Hi, our dealers keep asking for something that can walk the rounds at night on business parks, car parks and depots, where a guard passes each spot only once an hour. I'd like us to make an outdoor security patrol robot: it drives itself on wheels, sees in every direction in the dark, notices a hot spot ahead, has a screen where a visitor can talk to the control room, and carries a warning light seen from all sides. Plan on 200 a year. The dealers do the repairs with hand tools, so they must be able to change a wheel without taking the body off.

It works on paving in all weather, so IP55. It has to keep up with a brisk walk, 1.8 m/s, climb 12 degree ramps and get over 50 mm kerbs. Gates and lifts limit it to 750 mm wide, 1 m long and 1.4 m high, and it must turn round in a 1.2 m aisle. Keep it under 130 kg for the dealers' tail lifts. A shift is 8 hours on one charge, and the average draw on patrol mustn't pass 180 W. It backs up to our 48 V charging station, which has two sprung pins 84 mm apart, 208 mm above the ground, reaching 25 mm out of a flat face.

People will be walking around it. If it touches someone, anywhere round its base, it has to stop. A guard standing behind it must be able to stop it by hand, and to push it home even when the battery is flat.

---

**What the site asks of the wheels**

1. **Loads.** I aim at a design mass of 105 kg, but my sum of the pieces comes to about 114 kg, so I size for 114. That is 114 × 9.81 / 4 = 280 N a wheel. A 12 degree ramp pulls back with 114 × 9.81 × sin 12° = 232 N, or 5.8 N m at each of four 200 mm wheels. A 50 mm kerb needs 280 N × √(100² − 50²) mm = 24 N m.

2. **Four driven wheels that don't steer.** Car steering loses on the aisle: with a 580 mm wheelbase and 35 degrees of lock, the outer side runs on a radius of about 580 / tan 35° + 337 = 1,165 mm, a 2.3 m circle. Two driven wheels with castors turn tightly enough, but with half the weight on the drive and a wet grip of 0.4 they pull 219 N, less than the ramp's 232. Driving all four and turning by skidding sweeps a 1.03 m circle over the bumper corners.

3. **Motor, gearbox and wheel in one line.** Each wheel has a 250 W servo motor with a spring brake and a 25:1 planetary gearbox.
   - Torque: 0.8 × 25 × 0.94 = 18.8 N m rated and 40 at peak. The gearbox is rated at 40, so the driver's 20 A limit protects it without margin; it must be set to 16 A, whose 32 N m still cover the kerb's 24.
   - Speed: 1.8 m/s is 4,300 rpm at the motor, where 250 W still gives about 13 N m at the wheel.
   - Turning: a tyre slips at 0.7 × 280 N × 0.1 m = 20 N m, slightly over the rating, so turns on the spot must be short.
   - Bearing: a double-row bearing sits 4 mm from the tyre's middle, so the gearbox's shaft carries little but torque; its flange passes the wheel's load to the arm.

   Left and right motors end 8 mm apart, which uses the whole width between the wheels.

4. **Kerbs are taken rolling.** From rest, grip runs out at an estimated 47 mm dry and 21 mm wet. If it stops at a kerb, the navigation computer backs it off for a run-up; the speed this takes in the wet is to be tested. When the rear tyre meets a 50 mm kerb, the skid plate clears the edge by about 14 mm with the springs at rest height. At full bump it sinks about 19 mm there and strikes, so its slope toward the battery must be steeper.

5. **Each wheel is sprung.** On a rigid frame, uneven paving lifts one wheel and its share of grip. A 10 mm steel arm, 230 mm long, gives 22 mm of bump and 14 mm of droop. The coil spring gives 18.5 N/mm × 14 mm = 259 N at rest and still presses at full droop.

**Keeping rain out and people safe**

6. **The frame is the sealed box; the body only sheds water.** Sealing the large outer body would mean sealing round lamps, door and wheels. Instead a welded S235 box, with 3 mm sides and a 2 mm floor, holds battery and drivers. Fourteen screws hold its 3 mm aluminium cover on foam, with spacer rings that stop the squeeze at 2 mm. Cables enter through glands, membrane grommets and sealed sockets, two filtered fans pass air through it, and drain valves empty the battery well.

7. **Energy low down.** A 48 V, 30 Ah lithium iron phosphate pack of 12.5 kg stands 83 mm above the ground. Ninety per cent of 1,440 Wh lasts 8 hours at 162 W; I estimate 160 W, with the screen asleep and the lamps lit only at night.

8. **A switch edge all round.** Rubber edges 9.5 mm deep run round the skirt, with soft caps over the corners. The 2 mm aluminium skirt and deck are welded into one shell that lifts off. Behind the front and rear edges, steel rails 5 mm inside the skin take a hard knock into the frame.

9. **Stopping and pushing.** One stop button sits low in the rear and one on the torso's back, about 860 mm up. A key and a held button open the brakes for pushing, fed through a 24 V inlet if the battery is flat.

**Seeing from the right height**

10. **Lidar on the deck, head on four struts.** On top of the head, at 1.21 m, a lidar whose lowest ray points 15 degrees down first meets the ground 4.5 m away; on the deck, at 0.49 m, it does so at 1.8 m. A central column would take its place, so four slotted 10 mm steel bars carry the head round it. They and the conduit leave about 320 degrees of view.

11. **Waist, torso and head.** A 5 mm aluminium plate on the struts carries radio, speakers and drop sensors. The walls of torso and neck are folded 2 mm aluminium. In the head, the two front cameras and the face sit on one bent carrier, and the hood slides on from behind. Night cameras look four ways; the thermal camera looks ahead.

12. **One conduit, few plugs.** Power, network and safety cables climb one 25 mm conduit. Motor leads loop over the arms at 60 mm radius, so they flex gently. Shell, conduit and lidar end in screwed plugs; torso and hood leads have slack for lifting.

**Making 200 a year**

- Frame, shell, torso, head: laser, press brake, welding, powder coat. No large tools, but every shape must unfold flat.
- Axles, housings, pillars, pedestal: turned. The axle's journal, seal track and bore are cut in one chucking, so that they run true.
- Deck lid and waist cover: vacuum-formed ASA, which needs draft and routed openings.
- Head face: routed from ABS plate. Dock block: routed from acetal.
- Eye hoods, strut trims and bumper corners, used two or four times a robot: simple moulds.
- Bought: motors, gearboxes, dampers, wheels, battery, lidar, cameras, screen, switch edges, light bar.

**Assembly and service**

1. Weld and coat the frame; fit panel devices, drivers and sockets.
2. Bolt on arms with drives and dampers, then wheels and skid plates.
3. Drop in battery, tray and computer.
4. Lower the shell, shim it, and connect the side plugs.
5. Close the frame; fit lid and lidar.
6. Bolt on the struts with the waist plate, then waist cover and torso.
7. Bolt on the camera carrier, plug the leads, slide on the hood.

With the robot jacked up and four bolts out, a wheel comes off outward and then down under the skirt.

**Check against the brief**

| Target | Verdict |
|---|---|
| 750 × 1,000 × 1,400 mm | met: 675 × 875 × 1,270 as drawn; 740 wide with the wider track |
| 1.2 m aisle | met: 1.03 m as drawn; 1.07 m with the wider track |
| 130 kg | met by sum as drawn: about 114; over my 105 kg aim; the changes below must add less than 16 |
| 1.8 m/s, 12° ramp | met by calculation: the ramp needs 5.8 N m a wheel, and 13 are there at 4,300 of the motor's 5,000 rpm |
| 50 mm kerb | rolling: to be tested; from rest: missed, so the tyres must grow if the run-up fails |
| IP55 | to be tested |
| Frost | missed: the cells mustn't be charged below 0 °C; the battery needs a heater, which isn't in the model yet |
| 8 h, 180 W | to be tested; at 180 W it lasts only 7.2 h |
| Charging station | reach met: pads lie 14.5 mm behind the bumper's face, pins reach 25; docking to be tested |
| Stop on touch | at a creep: to be tested, but missed for a toe under the edge; at walking pace: missed, see below |
| Stop by hand | met: the upper button is 210 mm in from the rear bumper's face, 860 mm up |
| Push home when flat | missed: brakes release only with a 24 V supply plugged into the inlet; effort to be tested; a charged 24 V pack must ride on the robot, its size and place to be worked out |
| Wheel change, body on | met: the rim must come 52 mm outward and has about 65 |
| Repairs with hand tools | wheels, drives and electric units are screwed on and plugged; each repair is still to be tried |
| Sight all round in the dark | four night cameras; whether their fields meet is to be tested |
| Hot spot ahead, screen, warning light | light met: nothing stands above its bar; screen met: its middle is only about 870 mm up, but it leans back 26 degrees, square to eyes 1.6 m up at 1.5 m; the range at which a hot spot is noticed is to be tested |
| 200 a year | the processes suit it; the working hours for each robot are still to be worked out |

Weak spots, of which I accept only the last:

- The edges stop it in time only at a creep. They begin 102 mm up, so a tyre can reach a toe first: switched guards must hang lower before the tyres, yet clear a 50 mm kerb. Lidar and sonars slow it near people, but that slowing isn't safety-rated. Outdoor safety scanners must do it instead, all round and with a safety controller that also watches the speed, as the present one can only stop the robot; their place is still to be found, for wheels and lamps fill the corners. The changes may add at most 180 − 160 = 20 W, and for that the battery must grow to 180 × 8 / 0.9 = 1,600 Wh, in a frame widened with the track.
- With a 440 mm track, 114 × 9.81 × 0.22 / 1.1 = 224 N sideways at the head tips it, and about 200 N once the springs lean. The track must grow to 505 mm: that makes the robot 740 mm wide, its turning circle 1.07 m and the force 114 × 9.81 × 0.2525 / 1.1 = 257 N before the springs lean. A push test must show whether it needs ballast too.
- Changing the battery means removing lidar, lid, cover and tray.

The model below doesn't have these changes yet. I hold back its release until scanners, safety controller, toe guards, battery with heater, track, skid plate, driver limit and 24 V pack are in and every test named above is passed.

design.py (build123d, millimetres) builds the pieces and their assembly, and ends with product, the parts list, where each made piece names the folder of its shop programs. Its other words: bodies: what moves as one, the first standing still; joins: how the copies of a body hold; joints: a tree, each at 0 in the pose drawn; stops: copies that meet at the end of a range; loops: pins that close a linkage; couples: gears, screws, belts and cables; rolls: how it runs on the floor; springs: their two ends; cables: drawn only; order: each copy with the way it comes from, and how far; show: about six seconds of the product at work; along: threaded on before the wire is fixed; yearly: how many are made in a year; spec: the ratings, loads, sizes and flows of such a product; drives: what moves each axis. Part 1 of 5:

FILE: design.py
"""Outdoor security patrol robot, 875 x 675 x 1270: four sprung, driven wheels, lidar, screen and camera head.
It faces -x; its left side is -y."""

import functools
import math

from build123d import *


BELOW = (Align.CENTER, Align.CENTER, Align.MAX)
ABOVE = (Align.CENTER, Align.CENTER, Align.MIN)
SIDES = (-1, 1)
CORNERS = [(sx, sy) for sx in SIDES for sy in SIDES]
CORNER_NAMES = ["front left", "front right", "rear left", "rear right"]
CLEAR = {3: 3.4, 4: 4.5, 5: 5.5, 6: 6.6, 8: 9, 10: 11}  # clearance holes, ISO 273 medium
CLINCH = {4: (5.4, 7.9, 2), 5: (6.4, 8.7, 2), 6: (8.75, 11.05, 4)}  # self-clinching nuts: hole, body, height
SINK = {5: 11.2, 10: 22.4}  # countersinks for ISO 10642
TAPPING_D, TAPPING_PILOT, TAPPING_CLEAR = 3.5, 2.8, 3.9
GROMMET_HOLE, GROMMET_BORE, GROMMET_SKIN, GROMMET_ROOM = 25, 19, 1, 31
GLAND_THREAD, GLAND_HOLE, GLAND_FLATS = 25, 25.5, 30  # M25 x 1.5
EDGE_BREAK = 0.3  # panels too large for the tumbler are brushed to this on both faces while they are flat
FLAT_SEAL = 1  # rubber under glands, panel fittings and fans, drawn as squeezed
FOAM_T, FOAM_SET, STOP_RING = 3, 2, (5.3, 10)  # gaskets are drawn as cut and squeezed by a third; the ring keeps a screw from crushing one

# Wheels and drives: stations along the axle are measured from the robot's centre plane
AXLE_X, WHEEL_Y = 290, 220
TYRE_D, TYRE_W, BEAD_D, BEAD_W = 200, 50, 104, 36  # tyre 200 x 50
AXLE_Z = TYRE_D / 2
RIM_D, RIM_BORE, RIM_LIP, RIM_DISC = 118, 96, 3, 6
HUB_Y, HUB_D, HUB_T, HUB_PILOT, HUB_PILOT_L, WHEEL_PCD = 236, 88, 10, 30, 5, 70
BEARING_ID, BEARING_OD, BEARING_W = 25, 47, 16  # 3005-2RS, two rows of angular contact
BEARING_Y = 208  # its middle lies 4 from the tyre's
SEAL_ID, SEAL_W = 30, 7  # shaft seal 30 x 47 x 7
END_CAP_D, END_CAP_W = 22, 4  # end cap seal that shuts the hollow axle
SHAFT_CLIP, BORE_CLIP = (23.9, 1.3, 1.2), (49.5, 1.85, 1.75)  # DIN 471 and 472: groove, its width, ring
HOUSING_Y, HOUSING_L, HOUSING_D, HOUSING_THROAT, HOUSING_FLANGE_T = 200, 35, 58, 40, 10
DRIVE_FLANGE_D, DRIVE_FLANGE_T, DRIVE_PCD = 86, 12, 75  # the gearbox's output flange, clamped between arm and housing
DRIVE_SIZE, DRIVE_R, SPIGOT_D, SPIGOT_L, MOTOR_PCD = 60, 4, 50, 3, 70  # 60 mm servo frame
SHAFT_D, KEY_W, KEY_TOP = 14, 5, 9.3  # DIN 6885 key 5 x 5
AXLE_END_Y, REDUCER_L, MOTOR_L, MOTOR_FLANGE_T, RATIO = 204, 84, 112, 7, 25  # two stages and the motor's adapter; 8 are left between the motors
MOTOR_Y = HOUSING_Y - REDUCER_L
MOTOR_PORTS = (82, 102)  # power and encoder plugs, behind the motor's flange
MOTOR_LEADS = [(8, 3.5), (5, -4.5)]  # their cables: diameter, and place across the gland
MOTOR_LOOP, MOTOR_LOOP_R = [(125, AXLE_Z), (233, 208)], 60  # corners of their loop over the arm, as (y, z), and its radius

# Suspension
PIVOT_X, PIVOT_D, PIVOT_THREAD, PIVOT_BORE, PIVOT_COLLAR = 60, 20, 12, 12.2, (32, 4.5)
PIVOT_PLATE, PIVOT_PLATE_R = (256, 48, 12), 6  # on each side of the frame, with the threads of both pivots
ARM_L, ARM_T, ARM_BOSS_D, ARM_BLADE_D, ARM_LUG_D = AXLE_X - PIVOT_X, 10, 52, 76, 26
ARM_END, ARM_END_R, ARM_PLAY = 92, 20, 0.2  # the square round the gearbox, and that one's room in its window
ARM_Y = HOUSING_Y - DRIVE_FLANGE_T - ARM_T
TUBE_L, TUBE_D, BUSH_D, BUSH_L, BUSH_FLANGE, BUSH_FLANGE_D = 58, 32, 23, 16.5, 1.5, 30
PIVOT_FLOAT = 0.5  # of an arm on its own sleeve
PIVOT_L = PIVOT_COLLAR[1] + TUBE_L + 2 * BUSH_FLANGE + PIVOT_FLOAT
LUG, DAMPER_TOP = (190, 52), (165, 190)  # the damper's eyes, from the pivot
BUMP, DROOP = 5.5, 3.5  # degrees of the arm: 22 and 14 mm at the wheel
EYE_D, EYE_BORE, EYE_W, SLEEVE_L, DAMPER_D = 18, 12, 13.6, 15, 25  # an eye is 22.6 over its corners and passes the preload nut's 23.4 core
EYE_Y = ARM_Y - SLEEVE_L / 2
DOUBLER = (44, 60, 8)  # spreads the upper eye's moment into the frame's side, and has its thread
SPRING_D, SPRING_WIRE, SPRING_COILS, SPRING_FREE, SPRING_FITTED = 38, 4.5, 6, 86, 72  # 18.5 N/mm: 260 N at rest, 37 N at full droop
SEAT_DROP, BUFFER_L, PISTON_Z, PISTON_L, PRELOAD_NUT_T = 22, 10, 44, 8, 7

# Frame
FRAME_T, FRAME_X, FRAME_Y, FRAME_TOP = 3, 394, 140, 340
FLOOR_T = 2  # the battery stands beside its folds, and the sides carry the suspension
SIDE_Y = FRAME_Y + FRAME_T
SHELF_Z, WELL_X, WELL_Z, SILL_Z, BELLY_X, BELLY_Z = 178, 127, 83, 170, 140, AXLE_Z - PIVOT_PLATE[1] / 2
SIDE_FLANGE_Y, END_FLANGE_X, SIDE_END_X, HORN_ROOT_X = 168, 236, 401, 335
TENON_L, TENON_PLAY, FLOOR_TENON_X, WALL_TENON_Z = 20, 0.3, 300, 205  # they locate floor and end walls in the sides, and are welded shut
RAIL_Z, RAIL_T, RAIL_X, RAIL_Y, RAIL_GAP = 103, 6, 372, 185, 5  # behind the front and the rear bumper; the gap is 3 more than the weldments' scatter
BEAM_T, BEAM_W, BEAM_X, BEAM_Y = 10, 36, 372, 274
COVER_X, COVER_Y, COVER_T, GASKET_W = 256, 167, 3, 20
SIDE_COVER_SCREWS = [(x, COVER_Y - GASKET_W / 2) for x in range(-240, 241, 120)]
END_COVER_SCREWS = [(COVER_X - GASKET_W / 2, sy * 52) for sy in SIDES]
COVER_SCREWS = [(sx * x, sx * y) for half in (SIDE_COVER_SCREWS, END_COVER_SCREWS) for sx in SIDES for x, y in half]
COVER_TOP = FRAME_TOP + FOAM_SET + COVER_T
OUTRIGGER_Z, OUTRIGGER_W, OUTRIGGER_H, OUTRIGGER_END, TAB_SCREW = 160, 90, 30, 312, (22, 296)
TAB_HOLE, SHIM = 9, (70, 30, 2)  # 2 of play each way, and a shim chosen from 1 to 4 thick, take up the scatter of the welded frame and shell
LAMP_GROMMET_X, SIDE_GROMMET_Z, MOTOR_GLAND_X = 265, 295, 182
BULKHEAD_AT = (148, 262)  # a socket in each side, as (x, z) of the left one: there the conduit plugs in, and on the right the switch edges
BULKHEAD_L, COUPLING_D, COUPLING_Z, CONNECTOR_L = 10, 22, (5, 16), 52  # the socket's barrel; the plug's thread, its ends, and the plug's back
SKID_T, SKID_R, SKID_EAR, SKID_SCREW_DEPTH = 3, 6, (128, 158), 12  # the ear's end along x and y
SKID_LINE = [(404, RAIL_Z), (376, RAIL_Z), (330, 50), (250, 50), (142, BELLY_Z), (98, BELLY_Z)]  # its top face: 4 under the motors at full droop, inside the tyres' outline
SKID_RAIL_SCREWS, SKID_EAR_SCREW = [(391, y) for y in (-110, 0, 110)], (112, SIDE_Y + PIVOT_PLATE[2] / 2)
DRAIN_HOLE, DRAINS = 12, [(0, sy * 110) for sy in SIDES]
FAN_SIZE, FAN_T, FAN_HOLES, FAN_Z, FILTER_T = 60, 25, 50, 290, 6
VENT, VENT_PITCH, VENT_COUNT = (46, 5), 8, 5
PANEL_HOLE, PANEL_THREAD = 22.3, 22
PANEL_X, JOGGLE_Z = 378, 236  # the rear wall steps in above the dock's pads, so that its devices end behind the skirt and the bumper rail
PANEL = {"stop": (-70, 294), "breaker": (76, 276), "socket": (40, 276), "key": (76, 312), "inlet": (40, 312)}  # as (y, z); all but the stop button are behind the locked door
CONTACT_Z, CONTACT_Y, BLOCK_SIZE, PAD_SIZE, PAD_SCREW = 208, 42, (150, 44, 20), (56, 30, 4), 19
PAD_SCREWS, PAD_SEAT = [(sy * CONTACT_Y + s * PAD_SCREW, 0) for sy in SIDES for s in SIDES], 8
BLOCK_SCREWS, BLOCK_PILOT_DEPTH, LEAD_BORE, PAD_COUNTERBORE = [(0, -12), (0, 12)], 15, 14, 10
BATTERY_SIZE, BATTERY_RUNNER, BATTERY_GRIP, BATTERY_GRIP_Y, TRAY_SLOT = (240, 270, 140), (20, 250, 4), (130, 76, 36), 82, (130, 20)
BATTERY_PAD, BATTERY_PAD_X = (25, 250, 10), 98  # squeezed to 7, the two press with 500 N
BATTERY_Z = WELL_Z + BATTERY_RUNNER[2]
TRAY_Z, TRAY_Y, TRAY_FOOT_X, TRAY_SCREWS = 237, 132, 158, [(sx * 146, sy * 105) for sx, sy in CORNERS]
TRAY_NUT_L, TRAY_NUT_THREAD = 11, 8

# Base shell
SHELL_T, SHELL_X, SHELL_Y, NOSE_X, CREASE_Y, SHELL_R = 2, 388, 324, 428, 125, 16
SKIRT_Z, DECK_Z = 102, 352
FACET = math.degrees(math.atan2(NOSE_X - SHELL_X, SHELL_Y - CREASE_Y))
ARCH_X, ARCH_SLOPE, ARCH_R, ARCH_FOOT_R = 345, 11, 1752, 40
ARCH_APEX = ARCH_X * math.tan(math.radians(ARCH_SLOPE))
ARCH_CENTRE = ARCH_APEX - ARCH_R / math.cos(math.radians(ARCH_SLOPE))  # from the deck's flat ends
HATCH = (530, 450, 40)  # the frame's cover and the battery come out through it
DOCK_WINDOW, STOP_WINDOW = (170, 56, 8), (84, 84, 12)  # in the rear; the stop button ends 8 inside its window
DOOR_Y, DOOR_Z, DOOR_H, DOOR_R, DOOR_GAP = -11, 294, 82, 4, 1  # the service door's free edge, its middle and its height
HINGE_Y, HINGE_SIZE, KNUCKLE_D, HINGE_PIN, HINGE_GAP = 102, (40, 60, 1.5), 6, 3, 4  # the sheets' edges stand a gap from the pin
RIVET_HOLE, HINGE_RIVETS = 4.2, (13, 20)  # from the pin, and along it
LOCK_Y, LOCK_D, LOCK_FLAT, LOCK_L, CAM_SIZE, CAM_SQUARE = 10, 19, 16, 16, (35, 16, 2), 6  # cam lock 19 x 16
JAMB_Y, JAMB_SIZE, JAMB_SLOT = -20, (30, 16, 96), (5, 50)  # the angle that the door shuts on; its deep leg takes the cam and bars the way from the stop's window
LIGHT_Z, LIGHT_H, LIGHT_SIDE, LIGHT_LONG, LIGHT_SHORT = 288, 26, 96, 136, 112
LENS_T, LENS_H, LENS_REACH = 3, 42, 150
LENS_TAPE_W, LENS_TAPE_T = 6, 1  # an elastic bond round each window, on which the acrylic grows and shrinks
LAMP_T, LAMP_REACH, LAMP_FOOT_Z, LAMP_GAP = 2, 140, 266, 30  # the carrier behind each lens; its walls begin a gap from the corner
LAMP_LIP, LAMP_WALL, LAMP_TOP = 10, 30, 56  # how far its lip, its wall and the inner edge of its top lie inside the skirt
LAMP_HOLES, LAMP_HOLE_INSET = (95, 128), 45  # from the corner, and inside the skirt
BUMPER_H, BUMPER_T, BUMPER_R, GUARD_T, GUARD_REACH = 18, 9.5, 7, 13.5, 58
GUARD_LIP, GUARD_NOSE_H, GUARD_RIB_T, GUARD_RIB_H, GUARD_EAR_T, GUARD_H = 2, 20.5, 8, 26, 4, 44  # heights above the skirt's edge
GUARD_SCREW, GUARD_SLEEVE = (42, 35), (4.3, 6, 12, 1)  # the sleeve's bore, outside, flange and its thickness
SKIRT_RAIL = (340, 40, 58)  # length, reach and height of the angle behind each side bumper; it ends short of the tyres
LEAD_HOLE, SIDE_LEAD_X = 6, 180  # behind each bumper strip; on the sides between rail and tyre

# Deck lid and lidar
LID_X, LID_Y, LID_CORNER, LID_R, LID_WALL = 312, 312, (270, 297), 24, 3.5
LID_FLANGE, LID_RIM_H, LID_DRAFT, LID_EDGE_R = 5, 16, 5, 7
DOME_TOP, DOME_RX, DOME_RY, RIB_TOP, RIB_R, RIB_DRAFT = 80, 730, 1260, 84, 2400, 8  # heights above the deck's ends
RIB = [(50, 22), (232, 52), (322, 22)]  # radius and half width along a rib
BOSS_D, BOSS_UNDERSIDE = 156, 83
LID_SCREW, LID_CAP_D, LID_CAP_T, LID_STEM_D = (206, 244), 38, 4, 12
PEDESTAL_D, PEDESTAL_FOOT, PEDESTAL_H, PEDESTAL_PCD, PEDESTAL_ROOM = 140, 7, 17, 124, (96, 10)
LIMITER = (5.5, 8, 4)  # bore, outside and length of the sleeves that carry the pedestal's screws through the lid
LID_HOLE, PEDESTAL_BORE = 90, 32  # under the pedestal: a hand reaches the lidar's plug through the one, and the plug passes the other
POST_TOP = DECK_Z + BOSS_UNDERSIDE
PEDESTAL_Z = POST_TOP + LIMITER[2]
LIDAR_D, LIDAR_BASE_H, LIDAR_WINDOW_H, LIDAR_H, LIDAR_PCD = 105, 15, 42, 80, 76
LIDAR_Z = PEDESTAL_Z + PEDESTAL_H

# Struts: radii are measured from the robot's upright axis
STRUT_ANGLE, STRUT_LEAN, STRUT_T, STRUT_W, STRUT_SLOT, STRUT_BEND = 33.5, 31, 10, 54, 26, 12
SLOT_TOP = 72  # the slot stops a thickness short of the knee
FOOT_R, UPRIGHT_R, TAB_R, TAB_SCREW_R, TAB_PITCH, KNEE_Z = 455, 407, 235, 250, 28, 455
SPACER_H, CAP_H = 15, 13
FOOT_HOLE, DECK_FOOT_HOLE = 15, 16  # play round the M10 screw, so that the struts stand where the waist plate puts them
STRUT_Z = DECK_Z + SPACER_H
FOOT = (FOOT_R * math.cos(math.radians(STRUT_ANGLE)), FOOT_R * math.sin(math.radians(STRUT_ANGLE)))
TRIM_W, TRIM_RIM, TRIM_BACK, TRIM_FRONT, TRIM_TIP, TRIM_FLOOR, INLAY_T = 66, 15, 12, 17, 25, 8, 4
TRIM_WALL, DRAFT = 3, 1
SHUT_OFF, TRIM_LAND = 4, -6.5  # lean of the notch for the strut, on whose sides the mould's halves meet, and where these sides end
TRIM_SCREWS = [(sw * 22.5, u) for sw in SIDES for u in (55, 135)]
CONDUIT_D, CONDUIT_BORE, CONDUIT_BEND, GLAND_D, GLAND_H = 25, 20, 44, 36, 26
CONDUIT_FOOT_R, CONDUIT_TOP_R, CONDUIT_GAP, TIE_AT, CLIP_BASE = 380, 158, 27, (40, 108), 6
CONDUIT_CORES, CONDUIT_SEAL_L = {"power": (6, (0, 4.6)), "network": (5, (-4.2, -2.4)), "safety": (6, (4.2, -2.4))}, 12  # its cables: diameter, and place in the seal

# Waist, torso and neck
WAIST_Z, WAIST_WALL = 622, 3
WAIST = [(0, 572, 466, 52), (46, 567, 461, 50), (81, 444, 340, 28), (112, 440, 336, 26)]  # height, length, width, corner
WAIST_TOP, WAIST_HOLE = WAIST_Z + WAIST[-1][0], (300, 200, 20)
PLATE_Z, PLATE_T, PLATE_INSET = 628, 5, 6.5
TAPE_W, TAPE_T = 5, 5  # both seals of the waist cover are thick and soft, for the formed cover gives under them
TORSO_TAPE, TORSO_GAP = (408, 304, 12), 3  # on the band's top, and its room under the torso
PLATE_TOP = PLATE_Z + PLATE_T
PILLARS = [(sx * 172, sy * 125) for sx, sy in CORNERS]
PILLAR_D, PILLAR_HEAD, PILLAR_FOOT, PILLAR_FOOT_L = 20, 14, 10, 4
SONAR_Y, SONAR_Z, SONAR_D, BEZEL = 18, 24, 16, (72, 30, 4)
SPEAKER_Y, SPEAKER_D, SPEAKER_HOLES = 150, 78, 63
GRILLE, GRILLE_PITCH, GRILLE_COUNT, SENSOR_HOLE = (50, 6), 11, 5, 20
MICROPHONE_PCD, SOUND_HOLE, PLUG_HOLE, ROOF_HOLE = 44, 6, 14, 12
TORSO_FLOOR_T, TORSO_T, TORSO_R, TORSO_TOP_T = 3, 2, 14, 3
TORSO_FOOT, TORSO_CROWN, TORSO_H = (492, 376), (292, 236), 204  # inside
SEAM_LAP = 20  # from a corner to the welded seam
TORSO_Z = WAIST_TOP + TORSO_GAP + TORSO_FLOOR_T
TORSO_LEAN = [math.degrees(math.atan2((a - b) / 2, TORSO_H)) for a, b in zip(TORSO_FOOT, TORSO_CROWN)]
SCREEN_SIZE, SCREEN_UP, VESA, SCREEN_PORTS = (282, 172, 24), 136, 75, [(-12, 0), (12, 0)]
NECK_SIZE, NECK_R, NECK_T, NECK_HOLE = (252, 144, 80), 8, 2, (110, 80, 15)
NECK_Z = TORSO_Z + TORSO_H + TORSO_TOP_T
NECK_WALL_H = NECK_SIZE[2] - FOAM_SET - TORSO_TOP_T
NECK_SCREWS = [(sx * 106, sy * 45) for sx, sy in CORNERS]

# Head: heights are measured from its underside
HEAD_X, HEAD_H, HOOD_T, HOOD_R, HOOD_LIP_Y = 222, 152, 2, 38, 148
HEAD_Z = NECK_Z + NECK_SIZE[2] - HOOD_T
HEAD_SECTION = [(179, 0), (197, 19), (176, HEAD_H)]  # one side, outside
FACE_T, FACE_EDGE_R, RECESS_DEPTH, FACE_TAPE_W = 16, 5, 3, 6
RECESS = [(58, 18), (70, 10), (160, 10), (178, 28), (167, 106), (152, 110), (142, 132)]
NOSE, NOSE_Z, CHIN = (44, 62, 8), 78, (112, 7, 10)  # width, height, depth; the chin's sides slope at 45 degrees
TONGUE, TONGUE_Y, TONGUE_PLAY, FACE_SCREW_X = (13, 18), 160, 0.3, -212  # each of the hood's lips runs on under the face and is screwed up into it
EYE_AT, EYE_SIZE, EYE_R, VISOR_L, EYE_EAR, EYE_PILOT_DEPTH = (116, 56), 74, 12, 28, (44, 24), 10
EYE_WALL, EYE_ROOT_R, EYE_PLAY = 2.5, 1.5, 0.3  # the radius between hood and flange lies in the carrier's window, behind the face
CARRIER_T, CARRIER_Y, CARRIER_H, CARRIER_BEVEL, CARRIER_HOLE = 3, 170, 138, 28, (70, 80, 15)
CARRIER_OVERBEND = 1.5  # degrees past square: the hood pushes the face upright, and the carrier's spring keeps the face's seal squeezed
HOOD_SCREWS = [(sx * 175, sy * 160) for sx, sy in CORNERS]
SIDE_CAMERA_X, SIDE_CAMERA_Z, PORT_D, PORT_THREAD = 115, 70, 72, 60
BAR_X, BAR_SIZE, BAR_FOOT_H, BAR_FOOT_Y, BAR_FOOT, BAR_SCREW_X = -20, (150, 290, 64), 29, 100, (150, 116, 12), 40
ANTENNA_X, ANTENNA_D = 165, 70

# Electric units: length, width and height of the case, and their plugs on top
EAR_T, EAR_L, PLUG_H = 3, 12, 8
UNITS = {
    "driver": ((100, 70, 34), [(x, y) for y in (-18, 18) for x in (-35, 0, 35)]),
    "converter": ((74, 74, 32), [(22, -18), (22, 18)]),
    "contactor": ((66, 56, 50), [(x, y) for x in (-20, 20) for y in (-14, 14)]),
    "fuses": ((30, 190, 28), [(0, 19 * k - 85.5) for k in range(10)]),
    "safety": ((56, 120, 45), [(x, y) for x in (-14, 14) for y in (-42, -14, 14, 42)]),
    "precharger": ((36, 40, 22), [(8, 10)]),
    "diodes": ((50, 44, 24), [(x, y) for x in (-15, 15) for y in (-11, 11)]),
    "shunt": ((70, 40, 30), [(20, 0)]),
    "computer": ((170, 96, 50), [(x, 30) for x in (-66, -33, 0, 33, 66)]),
    "inertial": ((36, 36, 18), [(0, 0)]),
    "waist converter": ((74, 110, 32), [(x, y) for x in (-22, 22) for y in (-36, 0, 36)]),
    "router": ((90, 130, 34), [(28, y) for y in (-50, -25, 0, 25, 50)]),
    "media": ((76, 110, 30), [(x, y) for x in (-24, 24) for y in (-44, -22, 0, 22, 44)]),
    "hub": ((60, 44, 20), [(x, y) for x in (-20, 0, 20) for y in (-11, 11)]),
    "air": ((34, 44, 22), [(0, 0)]),
    "drop": ((30, 30, 20), [(0, 0)]),
    "switch": ((90, 100, 26), [(x, y) for x in (-28, 28) for y in (-42, -14, 14, 42)]),
    "junction": ((70, 60, 24), [(x, y) for x in (-22, 0, 22) for y in (-15, 15)]),
}
DROP_AT, DROP_SPLAY, DROP_TILT = (238, 90), 9, 54  # each field is centred on its wheel's track, 600 to 1060 beyond the axle, and meets its neighbour in the middle
SHELF_UNITS = {  # a third number turns a unit; the ears of these are tapped, for screws from below
    "driver": [(sx * 280, sy * 100) for sx, sy in CORNERS], "converter": [(-300, -24)], "contactor": [(292, 32)], "fuses": [(188, 0)],
    "safety": [(-203, 0)], "precharger": [(356, -32, 90)], "diodes": [(279, -34)], "shunt": [(-310, 40)],
}
TRAY_UNITS = {"computer": [(0, -58)], "inertial": [(82, 52)]}
WAIST_UNITS = {
    "waist converter": [(158, 10)], "router": [(-155, 0)], "media": [(0, 0)], "hub": [(100, -150)], "air": [(100, 150)],
    "drop": [(sx * DROP_AT[0], sy * DROP_AT[1], 90 + sx * (90 + sy * DROP_SPLAY)) for sx, sy in CORNERS],
}
HEAD_UNITS = {"switch": [(-60, 102)], "junction": [(-60, -100)]}
BOARD_SIZE, BOARD_AT, BOARD_RISE = (140, 96, 1.6), (-35, 55), 10
BOARD_HOLES = [(sx * 64, sy * 42) for sx, sy in CORNERS]
BOARD_PLUGS = {  # place of each socket on the distribution board
    "supply": (-50, -38), "computer": (-37, -38), "front drives": (-15, -38), "rear drives": (13, -38), "safety": (43, -38),
    "front left light": (-50, 38), "front right light": (-36, 38), "left fan": (-22, 38), "right fan": (-8, 38), "rear left light": (6, 38), "rear right light": (20, 38),
    "lidar": (34, 38), "inlet": (48, 38), "key": (54, 16), "release": (58, -8),
}


# ---------------------------------------------------------------- shared geometry

def sin(degrees):
    return math.sin(math.radians(degrees))


def cos(degrees):
    return math.cos(math.radians(degrees))


def frame(origin, z_dir, x_dir=None):
    return Plane(origin=origin, x_dir=x_dir, z_dir=z_dir).location


FLIP = Rot(180, 0, 0)


def circle_of(diameter, count, start=0):
    return [(diameter / 2 * cos(start + 360 * k / count), diameter / 2 * sin(start + 360 * k / count)) for k in range(count)]


def square_of(pitch):
    return [(sx * pitch / 2, sy * pitch / 2) for sx, sy in CORNERS]


def mirrored(half):
    """A whole outline from its half at +x."""
    return half + [(-x, y) for x, y in reversed(half) if x]


def outline(points, radii=0, plane=Plane.XY):
    """A face through the points, with a radius at each corner."""
    radii = radii if isinstance(radii, list) else [radii] * len(points)
    with BuildSketch() as face:
        with BuildLine():
            Polyline(*points, close=True)
        make_face()
        for point, radius in zip(points, radii):
            if radius:
                fillet(face.vertices().sort_by_distance((*point, 0))[0], radius)
    return plane * face.sketch


def beside(points, gap):
    """The line that runs a gap to the left of the points."""
    ways = [(Vector(b) - Vector(a)).normalized() for a, b in zip(points, points[1:])]
    lefts = [Vector(-w.Y, w.X) for w in (ways[0], *ways, ways[-1])]
    return [tuple(Vector(p) + (a + b) * (gap / (1 + a.dot(b))))[:2] for p, a, b in zip(points, lefts, lefts[1:])]


def folded(points, thickness, radius, plane=Plane.XY):
    """The section of a bent sheet that lies to the left of the points; radius is the inner one of each bend."""
    radii = radius if isinstance(radius, list) else [radius] * (len(points) - 2)
    lefts = [(Vector(b) - Vector(a)).cross(Vector(c) - Vector(b)).Z > 0 for a, b, c in zip(points, points[1:], points[2:])]
    near = [0, *(r + thickness * left for r, left in zip(radii, lefts)), 0]
    far = [0, *(r + thickness * (not left) for r, left in zip(radii, lefts)), 0]
    return outline(points + beside(points, thickness)[::-1], near + far[::-1], plane)


def break_edges(panel, thickness, size):
    """Chamfer the outline and the windows of the panel being built. Round holes stay square, for nuts and seals seat in them."""
    def square(edge):
        normals = [face.normal_at(edge @ 0.5) for face in panel.faces() if edge in face.edges()]
        return abs(normals[0].dot(normals[-1])) < 0.5

    if size:
        chamfer(panel.edges().filter_by(lambda edge: edge.length > 1.2 * thickness and not edge.is_closed and square(edge)), size)


def tapered(a, a_d, b, b_d):
    """The face between the outer tangents of two circles."""
    way = (Vector(b) - Vector(a)).normalized()
    spread = math.degrees(math.acos((a_d - b_d) / 2 / (Vector(b) - Vector(a)).length))
    return outline([tuple(Vector(centre) + way.rotate(Axis.Z, side * spread) * d / 2)[:2] for centre, d, side in ((a, a_d, -1), (b, b_d, -1), (b, b_d, 1), (a, a_d, 1))])


def section(points):
    """Half the section of a turned piece, from (diameter, z)."""
    return outline([(d / 2, z) for d, z in points], 0, Plane.XZ)


def bends(points, radii):
    """Start, middle and end of the arc that rounds each inner corner of a route."""
    points, arcs = [Vector(p) for p in points], []
    for a, b, c, radius in zip(points, points[1:], points[2:], radii):
        before, after = (b - a).normalized(), (c - b).normalized()
        half = math.radians(before.get_angle(after)) / 2
        reach, inward = radius * math.tan(half), (after - before).normalized()
        arcs.append((b - before * reach, b + inward * radius * (1 / math.cos(half) - 1), b + after * reach))
    return arcs


def damper_line(degrees):
    """From the damper's lower eye to its upper one, as seen from the arm when that is raised by so much."""
    return Vector(DAMPER_TOP).rotate(Axis.Z, -degrees) - Vector(LUG)


DAMPER_L = damper_line(0).length
STROKE_IN, STROKE_OUT = DAMPER_L - damper_line(BUMP).length, damper_line(-DROOP).length - DAMPER_L
DAMPER_SWING = [-round(damper_line(0).get_angle(damper_line(BUMP)), 2), round(damper_line(0).get_angle(damper_line(-DROOP)), 2)]
SPRING_Z = DAMPER_L - SEAT_DROP - SPRING_FITTED


def ears(unit):
    """The screw holes of an electric unit."""
    (length, width, _), _ = UNITS[unit]
    return [(sx * (length + EAR_L) / 2, y) for sx in SIDES for y in ((10 - width / 2, width / 2 - 10) if width > 60 else (0,))]


def standing(units, z=0):
    """The places of a deck's electric units."""
    return {unit: [Location((x, y, z), (0, 0, sum(turn))) for x, y, *turn in places] for unit, places in units.items()}


def ears_on(units):
    return [tuple((place * Pos(*ear)).position)[:2] for unit, places in standing(units).items() for place in places for ear in ears(unit)]


def on_arch(x, y, lift=0):
    """A place square to the arched deck, from the level of its flat ends."""
    up = Vector(x, 0, math.sqrt(ARCH_R**2 - x**2)) / ARCH_R
    return frame(Vector(0, y, ARCH_CENTRE) + up * (ARCH_R + lift), up, (up.Z, 0, -up.X))


def shell_corner(sx, sy):
    """A corner of the base shell, with x pointing out along its bisector."""
    return Location((sx * SHELL_X, sy * SHELL_Y, 0), (0, 0, math.degrees(math.atan2(sy * (1 + sin(FACET)), sx * cos(FACET)))))


def round_corner(reach):
    """The shell's outside round one corner, in that corner's frame."""
    half = (90 + FACET) / 2
    return [(-reach * cos(half), -reach * sin(half)), (0, 0), (-reach * cos(half), reach * sin(half))]


def on_corner(side, reach, z):
    """A place on the shell's outside beside a corner, with z pointing out."""
    half = (90 + FACET) / 2
    return frame((-reach * cos(half), side * reach * sin(half), z), (sin(half), side * cos(half), 0), (0, 0, 1))


def radial(sx, sy):
    """The upright plane of a strut, with x pointing outward."""
    return Rot(0, 0, math.degrees(math.atan2(sy * sin(STRUT_ANGLE), sx * cos(STRUT_ANGLE))))


def on_torso(way, across, up):
    """A place on the torso's outside, from its lower edge; way is the side, as (x, y)."""
    k = abs(way[1])
    normal = Vector(way[0] * cos(TORSO_LEAN[k]), way[1] * cos(TORSO_LEAN[k]), sin(TORSO_LEAN[k]))
    return frame(Vector(*way) * TORSO_FOOT[k] / 2, normal, (-way[1], way[0], 0)) * Pos(across, up, TORSO_T)


def on_hood(sy):
    """The side camera's place on the head's leaning wall."""
    (y0, z0), (y1, z1) = HEAD_SECTION[1:]
    y = y0 + (y1 - y0) * (SIDE_CAMERA_Z - z0) / (z1 - z0)
    return frame((SIDE_CAMERA_X, sy * y, SIDE_CAMERA_Z), (0, sy * (z1 - z0), y0 - y1), (-sy, 0, 0))


SLOPE = frame((UPRIGHT_R - FOOT_R, 0, KNEE_Z - STRUT_Z), (cos(STRUT_LEAN), 0, sin(STRUT_LEAN)), (0, 1, 0))  # on a strut: y up its slope
LID_SCREWS = [on_arch(sx * LID_SCREW[0], sy * LID_SCREW[1]) for sx, sy in CORNERS]
CONDUIT_FOOT = on_arch(CONDUIT_FOOT_R * cos(STRUT_ANGLE), -CONDUIT_FOOT_R * sin(STRUT_ANGLE))
CONDUIT_TOP = (CONDUIT_TOP_R * cos(STRUT_ANGLE), -CONDUIT_TOP_R * sin(STRUT_ANGLE))
WAIST_DRAFT = (WAIST[0][1] - WAIST[1][1]) / 2 / WAIST[1][0]
SONAR_SEAT = frame((WAIST_DRAFT * SONAR_Z - WAIST[0][1] / 2, 0, SONAR_Z), (-1, 0, WAIST_DRAFT), (0, 1, 0))
SONARS = [SONAR_SEAT * Pos(sy * SONAR_Y, 0) for sy in SIDES]
SCREEN = on_torso((-1, 0), 0, SCREEN_UP)
TORSO_STOP, TORSO_RELEASE, MICROPHONE = on_torso((1, 0), 0, 130), on_torso((1, 0), 70, 130), on_torso((0, 1), 22, 160)
STRUT_SCREWS = [tuple((radial(*c) * Pos(TAB_SCREW_R, side * TAB_PITCH / 2)).position)[:2] for c in CORNERS for side in SIDES]
EYE_SCREWS = [(side * EYE_AT[0] + sx * EYE_EAR[0], EYE_AT[1] + sy * EYE_EAR[1]) for side in SIDES for sx, sy in CORNERS]
FACE_SCREWS = [(FACE_SCREW_X, sy * TONGUE_Y) for sy in SIDES]
SPEAKER_SCREWS = [(u, sy * SPEAKER_Y + v) for sy in SIDES for u, v in square_of(SPEAKER_HOLES)]
BOARD_POSTS = [(BOARD_AT[0] + u, BOARD_AT[1] + v) for u, v in BOARD_HOLES]
LAMP_SCREWS = [tuple((shell_corner(sx, sy) * on_corner(-sx * sy, reach, 0) * Pos(0, 0, -LAMP_HOLE_INSET)).position)[:2] for sx, sy in CORNERS for reach in LAMP_HOLES]
SHELL_PLAN = mirrored([(SHELL_X, -SHELL_Y), (NOSE_X, -CREASE_Y), (NOSE_X, CREASE_Y), (SHELL_X, SHELL_Y)])


def conduit_route():
    """The corners of the conduit's centre line: out of the deck, up behind the rear left strut, and through a drip loop into the waist."""
    plane, slope = radial(1, -1), Pos(FOOT_R, 0, STRUT_Z) * SLOPE
    foot = Pos(0, 0, DECK_Z) * CONDUIT_FOOT
    places = [foot, foot * Pos(0, 0, 48), *(plane * slope * Pos(0, u, -CONDUIT_GAP) for u in (5, 150))]
    places += [plane * Pos(CONDUIT_TOP_R, 0, z) for z in (532, PLATE_Z)]
    return [p.position for p in places]


# ---------------------------------------------------------------- frame

def make_frame_floor():
    drop = WELL_Z - SHELF_Z
    with BuildPart() as floor:
        extrude(folded([(FRAME_X, 0), (WELL_X, 0), (WELL_X, drop), (-WELL_X, drop), (-WELL_X, 0), (-FRAME_X, 0)], FLOOR_T, FLOOR_T, Plane.XZ), FRAME_Y, both=True)
        with GridLocations(2 * FLOOR_TENON_X, 0, 2, 1):
            Box(TENON_L, 2 * SIDE_Y, FLOOR_T, align=BELOW)
        with Locations(*DRAINS):
            Hole(DRAIN_HOLE / 2)
        with Locations(*TRAY_SCREWS):
            Hole(CLINCH[5][0] / 2)
        with Locations(*ears_on(SHELF_UNITS)):
            Hole(CLEAR[3] / 2)
    return floor.part


def make_frame_side(edge_break=EDGE_BREAK):
    """The left one; its origin is the top of its inner face."""
    sill, belly, horn = SILL_Z - FRAME_TOP, BELLY_Z - FRAME_TOP, RAIL_Z + RAIL_T - FRAME_TOP
    with BuildPart() as side:
        extrude(folded([(FRAME_Y - SIDE_FLANGE_Y, -FRAME_T), (-FRAME_T, -FRAME_T), (-FRAME_T, belly)], FRAME_T, FRAME_T, Plane.YZ), SIDE_END_X, both=True)
        shape = mirrored([(BELLY_X, belly), (BELLY_X, sill), (HORN_ROOT_X, sill), (RAIL_X, horn), (SIDE_END_X, horn), (SIDE_END_X, 10)])
        extrude(outline(shape, [10, 20, 20, *[0] * 6, 20, 20, 10], Plane.XZ), 40, both=True, mode=Mode.INTERSECT)
        with BuildSketch(Plane.XZ):
            with Locations(*[(sx * FLOOR_TENON_X, SHELF_Z - FLOOR_T / 2 - FRAME_TOP) for sx in SIDES]):
                Rectangle(TENON_L + TENON_PLAY, FLOOR_T + TENON_PLAY)
            with Locations(*[(sx * (FRAME_X + FRAME_T / 2), WALL_TENON_Z - FRAME_TOP) for sx in SIDES]):
                Rectangle(FRAME_T + TENON_PLAY, TENON_L + TENON_PLAY)
            with Locations(*[(sx * MOTOR_GLAND_X, SIDE_GROMMET_Z - FRAME_TOP) for sx in SIDES], (BULKHEAD_AT[0], BULKHEAD_AT[1] - FRAME_TOP)):
                Circle(GLAND_HOLE / 2)
            with Locations(*[(sx * (PIVOT_X + DAMPER_TOP[0]), AXLE_Z + DAMPER_TOP[1] - FRAME_TOP) for sx in SIDES]):
                Circle(CLEAR[8] / 2)
            with Locations(*[(x, SIDE_GROMMET_Z - FRAME_TOP) for x in (-LAMP_GROMMET_X, LAMP_GROMMET_X)]):
                Circle(GROMMET_HOLE / 2)
            with Locations((0, FAN_Z - FRAME_TOP)):
                with GridLocations(0, VENT_PITCH, 1, VENT_COUNT):
                    SlotOverall(*VENT)
                with Locations(*square_of(FAN_HOLES)):
                    Circle(3 / 2)
        extrude(amount=FRAME_T, mode=Mode.SUBTRACT)
        with Locations(*[(x, FRAME_Y - y) for x, y in SIDE_COVER_SCREWS]):
            Hole(CLINCH[5][0] / 2, FRAME_T)
        break_edges(side.part, FRAME_T, edge_break)
    return side.part


def end_wall(*corners):
    """What both end walls have, between the flange and the sill; its origin is level with the top, over the inner face of its foot."""
    with BuildPart() as wall:
        extrude(folded([(END_FLANGE_X - FRAME_X, -FRAME_T), *corners, (0, SILL_Z - FRAME_TOP)], FRAME_T, FRAME_T, Plane.XZ), FRAME_Y, both=True)
        with Locations((FRAME_T / 2, 0, WALL_TENON_Z - FRAME_TOP)):
            Box(FRAME_T, 2 * SIDE_Y, TENON_L)
        with Locations(*[(x - FRAME_X, y) for x, y in END_COVER_SCREWS]):
            Hole(CLINCH[5][0] / 2)
    return wall.part


def make_front_wall():
    with BuildPart() as wall:
        add(end_wall((0, -FRAME_T)))
    return wall.part


def make_rear_wall():
    step, knee = PANEL_X - FRAME_X, JOGGLE_Z - FRAME_TOP
    with BuildPart() as wall:
        add(end_wall((step, -FRAME_T), (step, knee - step), (0, knee)))
        with BuildSketch(Plane.YZ):
            with Locations(*[(y, z - FRAME_TOP) for y, z in PANEL.values()]):
                Circle(PANEL_HOLE / 2)
            with Locations((0, CONTACT_Z - FRAME_TOP)):
                with GridLocations(2 * CONTACT_Y, 0, 2, 1):
                    Circle(GROMMET_HOLE / 2)
                with Locations(*BLOCK_SCREWS):
                    Circle(TAPPING_CLEAR / 2)
        extrude(amount=-step, both=True, mode=Mode.SUBTRACT)
    return wall.part


def make_cross_beam():
    with BuildPart() as beam:
        with BuildSketch():
            RectangleRounded(BEAM_W, 2 * BEAM_Y, 12)
            with Locations(*[(FOOT[0] - BEAM_X, sy * FOOT[1]) for sy in SIDES]):
                Circle(10 / 2, mode=Mode.SUBTRACT)
            with Locations(*[(x - BEAM_X, y) for x, y in LAMP_SCREWS if x > 0]):
                Circle(4 / 2, mode=Mode.SUBTRACT)
        extrude(amount=BEAM_T)
    return beam.part


def make_bumper_rail():
    """It stands just inside the shell's nose and takes a knock on the bumper into the frame."""
    tip = NOSE_X - SHELL_T - RAIL_GAP
    end = tip - (RAIL_Y - CREASE_Y) * math.tan(math.radians(FACET))
    half = [(RAIL_X, RAIL_Y), (end, RAIL_Y), (tip, CREASE_Y)]
    with BuildPart() as rail:
        extrude(outline(half + [(x, -y) for x, y in reversed(half)], [6, 6, 0, 0, 6, 6]), RAIL_T, dir=(0, 0, 1))
        with Locations(*SKID_RAIL_SCREWS):
            Hole(6 / 2)
    return rail.part


def make_pivot_plate():
    """Its origin lies on the frame's side, midway between the pivots; y is up."""
    length, height, thickness = PIVOT_PLATE
    with BuildPart() as plate:
        with BuildSketch():
            RectangleRounded(length, height, PIVOT_PLATE_R)
            with GridLocations(2 * PIVOT_X, 0, 2, 1):
                Circle(PIVOT_THREAD / 2, mode=Mode.SUBTRACT)
        extrude(amount=thickness)
        with Locations(*[frame((sx * SKID_EAR_SCREW[0], -height / 2, thickness / 2), (0, -1, 0)) for sx in SIDES]):
            Hole(6 / 2, SKID_SCREW_DEPTH)
    return plate.part


def make_skid_plate(edge_break=EDGE_BREAK):
    """It keeps stones, kerbs and spray off a pair of motors."""
    (tip, _), *_, (root, _) = SKID_LINE
    ear_x, ear_y = SKID_EAR
    half = [(root, ear_y), (ear_x, ear_y), (ear_x, SIDE_Y), (tip, SIDE_Y)]
    with BuildPart() as skid:
        extrude(folded(SKID_LINE, SKID_T, SKID_R, Plane.XZ), ear_y, both=True)
        extrude(outline(half + [(x, -y) for x, y in reversed(half)], [5, 5, 3, 8, 8, 3, 5, 5]), RAIL_Z, dir=(0, 0, 1), mode=Mode.INTERSECT)
        with Locations(*SKID_RAIL_SCREWS, *[(SKID_EAR_SCREW[0], sy * SKID_EAR_SCREW[1]) for sy in SIDES]):
            Hole(TAB_HOLE / 2, RAIL_Z)
        break_edges(skid.part, SKID_T, edge_break)
    return skid.part


def make_damper_doubler():
    with BuildPart() as doubler:
        with BuildSketch():
            RectangleRounded(*DOUBLER[:2], 8)
            Circle(8 / 2, mode=Mode.SUBTRACT)
        extrude(amount=DOUBLER[2])
    return doubler.part


def make_outrigger():
    half = OUTRIGGER_W / 2
    with BuildPart() as outrigger:
        extrude(folded([(half, -OUTRIGGER_H), (half, 0), (-half, 0), (-half, -OUTRIGGER_H)], FRAME_T, FRAME_T, Plane.XZ), OUTRIGGER_END - SIDE_Y, dir=(0, -1, 0))
        with Locations(*[(sx * TAB_SCREW[0], SIDE_Y - TAB_SCREW[1]) for sx in SIDES]):
            Hole(TAB_HOLE / 2)
    return outrigger.part


def make_rail_shim():
    with BuildPart() as shim:
        with BuildSketch():
            RectangleRounded(*SHIM[:2], 4)
            with GridLocations(2 * TAB_SCREW[0], 0, 2, 1):
                Circle(CLEAR[5] / 2, mode=Mode.SUBTRACT)
        extrude(amount=SHIM[2])
    return shim.part


def make_frame_cover():
    with BuildPart() as cover:
        with BuildSketch():
            RectangleRounded(2 * COVER_X, 2 * COVER_Y, 8)
            Circle(GLAND_HOLE / 2, mode=Mode.SUBTRACT)
            with Locations(*COVER_SCREWS):
                Circle(CLEAR[5] / 2, mode=Mode.SUBTRACT)
            with Locations(*circle_of(PEDESTAL_PCD, 4)):
                Circle(CLINCH[5][0] / 2, mode=Mode.SUBTRACT)
        extrude(amount=COVER_T)
    return cover.part


def make_cover_gasket():
    with BuildPart() as gasket:
        with BuildSketch():
            RectangleRounded(2 * COVER_X, 2 * COVER_Y, 8)
            RectangleRounded(2 * (COVER_X - GASKET_W), 2 * (COVER_Y - GASKET_W), 4, mode=Mode.SUBTRACT)
            with Locations(*COVER_SCREWS):
                Circle(STOP_RING[1] / 2, mode=Mode.SUBTRACT)
        extrude(amount=FOAM_T)
    return gasket.part


def make_battery_pad():
    with BuildPart() as pad:
        with BuildSketch():
            RectangleRounded(*BATTERY_PAD[:2], 5)
        extrude(amount=BATTERY_PAD[2])
    return pad.part


def make_electronics_tray():
    """It straps the battery down and carries the computer and the board."""
    leg, foot = BATTERY_SIZE[0] / 2 + 1 + FRAME_T, SHELF_Z + FRAME_T - TRAY_Z
    with BuildPart() as tray:
        extrude(folded([(TRAY_FOOT_X, foot), (leg, foot), (leg, 0), (-leg, 0), (-leg, foot), (-TRAY_FOOT_X, foot)], FRAME_T, FRAME_T, Plane.XZ), TRAY_Y, both=True)
        with BuildSketch(Plane.YZ):
            with Locations((0, foot / 2)):
                SlotOverall(*TRAY_SLOT)  # the battery's plugs
        extrude(amount=TRAY_FOOT_X, mode=Mode.SUBTRACT)
        with Locations(*TRAY_SCREWS):
            Hole(CLEAR[5] / 2)
        with Locations(*ears_on(TRAY_UNITS), *BOARD_POSTS):
            Hole(3 / 2)
    return tray.part


def make_distribution_board():
    with BuildPart() as board:
        with BuildSketch():
            RectangleRounded(*BOARD_SIZE[:2], 3)
            with Locations(*BOARD_HOLES):
                Circle(3.2 / 2, mode=Mode.SUBTRACT)
        extrude(amount=BOARD_SIZE[2])
    return board.part


def make_contact_block():
    length, width, height = BLOCK_SIZE
    with BuildPart() as block:
        with BuildSketch():
            RectangleRounded(length, width, 6)
        extrude(amount=height)
        with GridLocations(2 * CONTACT_Y, 0, 2, 1):
            Hole(LEAD_BORE / 2)
        with Locations(*PAD_SCREWS):
            Hole(CLEAR[4] / 2)
            Hole(PAD_COUNTERBORE / 2, height - PAD_SEAT)
        with Locations(*BLOCK_SCREWS):
            Hole(TAPPING_PILOT / 2, BLOCK_PILOT_DEPTH)
    return block.part


def make_block_gasket():
    with BuildPart() as gasket:
        with BuildSketch():
            RectangleRounded(*BLOCK_SIZE[:2], 6)
            with GridLocations(2 * CONTACT_Y, 0, 2, 1):
                Circle(GROMMET_ROOM / 2, mode=Mode.SUBTRACT)
            with Locations(*BLOCK_SCREWS):
                Circle(STOP_RING[1] / 2, mode=Mode.SUBTRACT)
        extrude(amount=FOAM_T)
    return gasket.part


def make_contact_pad():
    with BuildPart() as pad:
        with BuildSketch():
            RectangleRounded(*PAD_SIZE[:2], 4)
            with GridLocations(2 * PAD_SCREW, 0, 2, 1):
                Circle(4 / 2, mode=Mode.SUBTRACT)
        extrude(amount=PAD_SIZE[2])
    return pad.part

# ---------------------------------------------------------------- suspension and wheel

PIVOT_JOURNAL = PIVOT_D - 0.03  # h8
PIVOT_OUTSIDE = [(PIVOT_JOURNAL - 1.6, PIVOT_L), (PIVOT_JOURNAL, PIVOT_L - 0.8), (PIVOT_JOURNAL, PIVOT_COLLAR[1]), PIVOT_COLLAR]


def make_pivot_sleeve():
    """The bolt clamps it to the pivot plate; the arm turns between its collar and the bolt's washer."""
    with BuildPart() as sleeve:
        revolve(section([(PIVOT_BORE, PIVOT_L), *PIVOT_OUTSIDE, (PIVOT_COLLAR[0], 0), (PIVOT_BORE, 0)]))
    return sleeve.part


def make_swing_arm(edge_break=EDGE_BREAK):
    """Its origin is the pivot. It is long, so that the drive's reaction shifts little load between the wheels in a skid turn."""
    axle = (ARM_L, 0)
    with BuildPart() as arm:
        with BuildSketch():
            add([tapered((0, 0), ARM_BOSS_D, axle, ARM_BLADE_D), tapered(LUG, ARM_LUG_D, axle, ARM_END - 2)])
            Circle(ARM_BOSS_D / 2)
            with Locations(LUG):
                Circle(ARM_LUG_D / 2)
                Circle(8 / 2, mode=Mode.SUBTRACT)
            Circle((TUBE_D + 0.3) / 2, mode=Mode.SUBTRACT)
            with Locations(axle):
                RectangleRounded(ARM_END, ARM_END, ARM_END_R)
                RectangleRounded(DRIVE_SIZE + 2 * ARM_PLAY, DRIVE_SIZE + 2 * ARM_PLAY, DRIVE_R, mode=Mode.SUBTRACT)
                with Locations(*circle_of(DRIVE_PCD, 4)):
                    Circle(CLEAR[5] / 2, mode=Mode.SUBTRACT)
        extrude(amount=ARM_T / 2, both=True)
        break_edges(arm.part, ARM_T, edge_break)
    return arm.part


def make_pivot_tube():
    with BuildPart() as tube:
        Cylinder(TUBE_D / 2, TUBE_L, align=ABOVE)
        Hole(BUSH_D / 2)  # H7 for the bushes
        chamfer(tube.edges().filter_by(GeomType.CIRCLE), 0.5)
    return tube.part


HOUSING_OUTSIDE = [(HOUSING_D - 2, HOUSING_L), (HOUSING_D, HOUSING_L - 1), (HOUSING_D, HOUSING_FLANGE_T), (DRIVE_FLANGE_D, HOUSING_FLANGE_T), (DRIVE_FLANGE_D, 0)]
HOUSING_BORE = [(BEARING_OD + 1.6, HOUSING_L), (BEARING_OD, HOUSING_L - 0.8), (BEARING_OD, BEARING_Y - HOUSING_Y), (HOUSING_THROAT, BEARING_Y - HOUSING_Y)]
HOUSING_RECESS = [(SPIGOT_D + 1, 0), (SPIGOT_D, 0.5), (SPIGOT_D, SPIGOT_L + 0.5), (HOUSING_THROAT, SPIGOT_L + 0.5)]
BORE_CLIP_Z = BEARING_Y + BEARING_W - HOUSING_Y


def make_bearing_housing():
    with BuildPart() as housing:
        revolve(section(HOUSING_OUTSIDE + HOUSING_RECESS + HOUSING_BORE[::-1]))  # H7 for the 3005 and the seal
        with Locations((0, 0, BORE_CLIP_Z)):
            Cylinder(BORE_CLIP[0] / 2, BORE_CLIP[1], align=ABOVE, mode=Mode.SUBTRACT)
        with Locations(*circle_of(DRIVE_PCD, 4)):
            Hole(5 / 2)
    return housing.part


JOURNAL_D, JOURNAL_L = BEARING_ID + 0.01, BEARING_Y + BEARING_W - AXLE_END_Y  # k6
HUB_Z, SHAFT_CLIP_Z = HUB_Y - AXLE_END_Y, BEARING_Y - AXLE_END_Y - SHAFT_CLIP[1]
AXLE_L = HUB_Z + HUB_T + HUB_PILOT_L
AXLE_INBOARD = [(JOURNAL_D - 1.6, 0), (JOURNAL_D, 0.8), (JOURNAL_D, JOURNAL_L), (SEAL_ID - 1, JOURNAL_L), (SEAL_ID, JOURNAL_L + 1.5), (SEAL_ID, HUB_Z), (HUB_D - 1, HUB_Z), (HUB_D, HUB_Z + 0.5), (HUB_D, HUB_Z + HUB_T)]
AXLE_MOUTH = [(SHAFT_D + 1.6, 0), (SHAFT_D, 0.8)]
AXLE_OUTBOARD = [(HUB_PILOT - 1.6, AXLE_L), (HUB_PILOT - 0.04, AXLE_L - 0.8), (HUB_PILOT - 0.04, HUB_Z + HUB_T)]
AXLE_CAP_SEAT = [(END_CAP_D + 1, AXLE_L), (END_CAP_D, AXLE_L - 0.5), (END_CAP_D, AXLE_L - END_CAP_W), (SHAFT_D, AXLE_L - END_CAP_W)]


def make_axle():
    with BuildPart() as axle:
        revolve(section([*AXLE_MOUTH[::-1], *AXLE_INBOARD, *AXLE_OUTBOARD[::-1], *AXLE_CAP_SEAT]))
        with BuildSketch(Plane.XY.offset(SHAFT_CLIP_Z)):
            Circle(SEAL_ID / 2)
            Circle(SHAFT_CLIP[0] / 2, mode=Mode.SUBTRACT)
        extrude(amount=SHAFT_CLIP[1], mode=Mode.SUBTRACT)
        Box(KEY_TOP, KEY_W, AXLE_L, align=(Align.MIN, Align.CENTER, Align.MIN), mode=Mode.SUBTRACT)
        with Locations(*circle_of(WHEEL_PCD, 4, 45)):
            Hole(8 / 2)
    return axle.part


SLEEVE_D, SLEEVE_BORE, SPACER_D = EYE_BORE - 0.05, 8.2, 20
SPACER_L = EYE_Y - SLEEVE_L / 2 - SIDE_Y


def make_eye_sleeve():
    with BuildPart() as sleeve:
        Cylinder(SLEEVE_D / 2, SLEEVE_L, align=ABOVE)
        chamfer(sleeve.edges().group_by(Axis.Z)[-1], 0.3)
        Hole(SLEEVE_BORE / 2)
    return sleeve.part


def make_eye_post():
    with BuildPart() as post:
        Cylinder(SPACER_D / 2, SPACER_L, align=ABOVE)
        Cylinder(SLEEVE_D / 2, SPACER_L + SLEEVE_L, align=ABOVE)
        chamfer(post.edges().group_by(Axis.Z)[-1], 0.3)
        Hole(SLEEVE_BORE / 2)
    return post.part


def make_coil_spring():
    with BuildPart() as spring:
        Cylinder(SPRING_D / 2, SPRING_FITTED, align=ABOVE)
        Hole(SPRING_D / 2 - SPRING_WIRE)
    return spring.part


# ---------------------------------------------------------------- base shell

def deck_line(reach):
    return [(reach, 0), (ARCH_X, 0), (0, ARCH_APEX), (-ARCH_X, 0), (-reach, 0)]


def inside_shell(gap):
    """The corners of the shell's plan, a gap inside its skin."""
    return beside([SHELL_PLAN[-1], *SHELL_PLAN, SHELL_PLAN[0]], gap)[1:-1]


def make_deck(edge_break=EDGE_BREAK):
    inset = inside_shell(SHELL_T / 2)  # it lies on half the skirt's edge, for the corner weld
    with BuildPart() as deck:
        extrude(folded(deck_line(NOSE_X + 10), SHELL_T, [ARCH_FOOT_R, ARCH_R - SHELL_T, ARCH_FOOT_R], Plane.XZ), SHELL_Y, both=True)
        extrude(outline(inset, [SHELL_R - SHELL_T / 2, 0, 0, SHELL_R - SHELL_T / 2] * 2), 50, both=True, mode=Mode.INTERSECT)
        with BuildSketch():
            RectangleRounded(*HATCH)
            with Locations(*[(sx * FOOT[0], sy * FOOT[1]) for sx, sy in CORNERS]):
                Circle(DECK_FOOT_HOLE / 2)
        extrude(amount=50, both=True, mode=Mode.SUBTRACT)
        with Locations(*LID_SCREWS):
            Hole(CLINCH[5][0] / 2, 5)
        with Locations(CONDUIT_FOOT):
            Hole(GLAND_HOLE / 2, 5)
        break_edges(deck.part, SHELL_T, edge_break)
    return deck.part


def make_skirt_side(edge_break=EDGE_BREAK):
    """The left wall with a facet at each end; its origin is level with the deck's ends."""
    plan = [(-NOSE_X, -CREASE_Y), (-SHELL_X, -SHELL_Y), (SHELL_X, -SHELL_Y), (NOSE_X, -CREASE_Y)]
    bottom, light = SKIRT_Z - DECK_Z, LIGHT_Z - DECK_Z
    shape = beside(deck_line(NOSE_X + 10), SHELL_T) + [(-NOSE_X - 10, bottom), (NOSE_X + 10, bottom)]
    with BuildPart() as skirt:
        extrude(folded(plan, SHELL_T, SHELL_R - SHELL_T), -bottom, both=True)
        extrude(outline(shape, [0, ARCH_FOOT_R + SHELL_T, ARCH_R - SHELL_T, ARCH_FOOT_R + SHELL_T, 0, 0, 0], Plane.XZ), SHELL_Y + 1, both=True, mode=Mode.INTERSECT)
        for sx in SIDES:
            with Locations((sx * SHELL_X, -SHELL_Y, light)):
                Box(2 * LIGHT_SIDE, 80, LIGHT_H, mode=Mode.SUBTRACT)
            facet = Plane(shell_corner(sx, -1) * on_corner(sx, 0, light))
            tip = [(-LIGHT_H / 2, 0), (LIGHT_H / 2, 0), (LIGHT_H / 2, -sx * LIGHT_SHORT), (-LIGHT_H / 2, -sx * LIGHT_LONG)]
            extrude(outline(tip, 0, facet), 5, both=True, mode=Mode.SUBTRACT)
            with Locations(*[shell_corner(sx, -1) * on_corner(side, GUARD_SCREW[0], bottom + GUARD_SCREW[1]) for side in SIDES]):
                Hole(CLINCH[4][0] / 2, 5)
        with Locations(frame((-SIDE_LEAD_X, -SHELL_Y, bottom + BUMPER_H / 2), (0, -1, 0))):
            Hole(LEAD_HOLE / 2, 5)
        break_edges(skirt.part, SHELL_T, edge_break)
    return skirt.part


def skirt_end():
    """The flat middle of the front and the rear."""
    half = CREASE_Y - SHELL_T * sin(FACET)
    with BuildSketch() as panel:
        with Locations((0, SKIRT_Z - DECK_Z)):
            Rectangle(2 * half, DECK_Z - SHELL_T - SKIRT_Z, align=(Align.CENTER, Align.MIN))
            with Locations((0, BUMPER_H / 2)):
                Circle(LEAD_HOLE / 2, mode=Mode.SUBTRACT)
    return Plane.YZ * panel.sketch


def make_skirt_front():
    with BuildPart() as skirt:
        extrude(skirt_end(), SHELL_T, dir=(-1, 0, 0))
    return skirt.part


def hinge_holes(side):
    return [(side * HINGE_RIVETS[0], along * HINGE_RIVETS[1]) for along in SIDES]


def make_skirt_rear():
    near, far = DOOR_Y - DOOR_GAP, HINGE_Y + HINGE_GAP
    with BuildPart() as skirt:
        extrude(skirt_end(), SHELL_T, dir=(-1, 0, 0))
        with BuildSketch(Plane.YZ):
            with Locations((0, CONTACT_Z - DECK_Z)):
                RectangleRounded(*DOCK_WINDOW)
            with Locations((PANEL["stop"][0], PANEL["stop"][1] - DECK_Z)):
                RectangleRounded(*STOP_WINDOW)
            with Locations(((near + far) / 2, DOOR_Z - DECK_Z)):
                RectangleRounded(far - near, DOOR_H + 2 * DOOR_GAP, DOOR_R + DOOR_GAP)
            with Locations((HINGE_Y, DOOR_Z - DECK_Z)), Locations(*hinge_holes(1)):
                Circle(RIVET_HOLE / 2)
        extrude(amount=-SHELL_T, mode=Mode.SUBTRACT)
    return skirt.part


def make_service_door():
    """It lies flush in the rear skirt, over breaker, key switch and sockets. Its origin is on its outside, at the hinge."""
    with BuildPart() as door:
        with BuildSketch():
            with Locations((-HINGE_GAP, 0)):
                RectangleRounded(HINGE_Y - HINGE_GAP - DOOR_Y, DOOR_H, DOOR_R, align=(Align.MAX, Align.CENTER))
            with Locations(*hinge_holes(-1)):
                Circle(RIVET_HOLE / 2, mode=Mode.SUBTRACT)
        extrude(amount=-SHELL_T)
        extrude(Pos(LOCK_Y - HINGE_Y, 0) * lock_outline(0.2), -SHELL_T, mode=Mode.SUBTRACT)
    return door.part


def make_door_jamb():
    """Its origin is the heel of the angle, on the skirt's inside; x points out of the robot."""
    depth, width, height = JAMB_SIZE
    with BuildPart() as jamb:
        extrude(folded([(-depth, 0), (0, 0), (0, width)], SHELL_T, SHELL_T), height / 2, both=True)
        with BuildSketch(Plane.XZ), Locations((SHELL_T - LOCK_L, 0)):
            RectangleRounded(*JAMB_SLOT, 1, align=(Align.MAX, Align.CENTER))
        extrude(amount=-SHELL_T, mode=Mode.SUBTRACT)
    return jamb.part


def make_skirt_rail(edge_break=EDGE_BREAK):
    inside, (length, reach, height) = SHELL_Y - SHELL_T, SKIRT_RAIL
    with BuildPart() as rail:
        extrude(folded([(reach, FRAME_T), (0, FRAME_T), (0, FRAME_T - height)], FRAME_T, FRAME_T, Plane.YZ), length / 2, both=True)
        with Locations(*[(sx * TAB_SCREW[0], inside - TAB_SCREW[1]) for sx in SIDES]):
            Hole(CLINCH[5][0] / 2)
        break_edges(rail.part, FRAME_T, edge_break)
    return rail.part


def inside_corner(reach, depth, thickness):
    """The section of a layer that follows a corner of the shell, a depth inside its skin."""
    return folded(beside(round_corner(reach), depth), thickness, SHELL_R - depth - thickness)


def make_light_lens():
    with BuildPart() as lens:
        extrude(inside_corner(LENS_REACH, SHELL_T + LENS_TAPE_T, LENS_T), LENS_H / 2, both=True)
    return lens.part


def make_lens_tape():
    with BuildPart() as tape:
        extrude(inside_corner(LENS_REACH, SHELL_T, LENS_TAPE_T), LENS_H / 2, both=True)
        extrude(inside_corner(LENS_REACH - LENS_TAPE_W, 0, SHELL_T + LENS_T), LENS_H / 2 - LENS_TAPE_W, both=True, mode=Mode.SUBTRACT)
    return tape.part
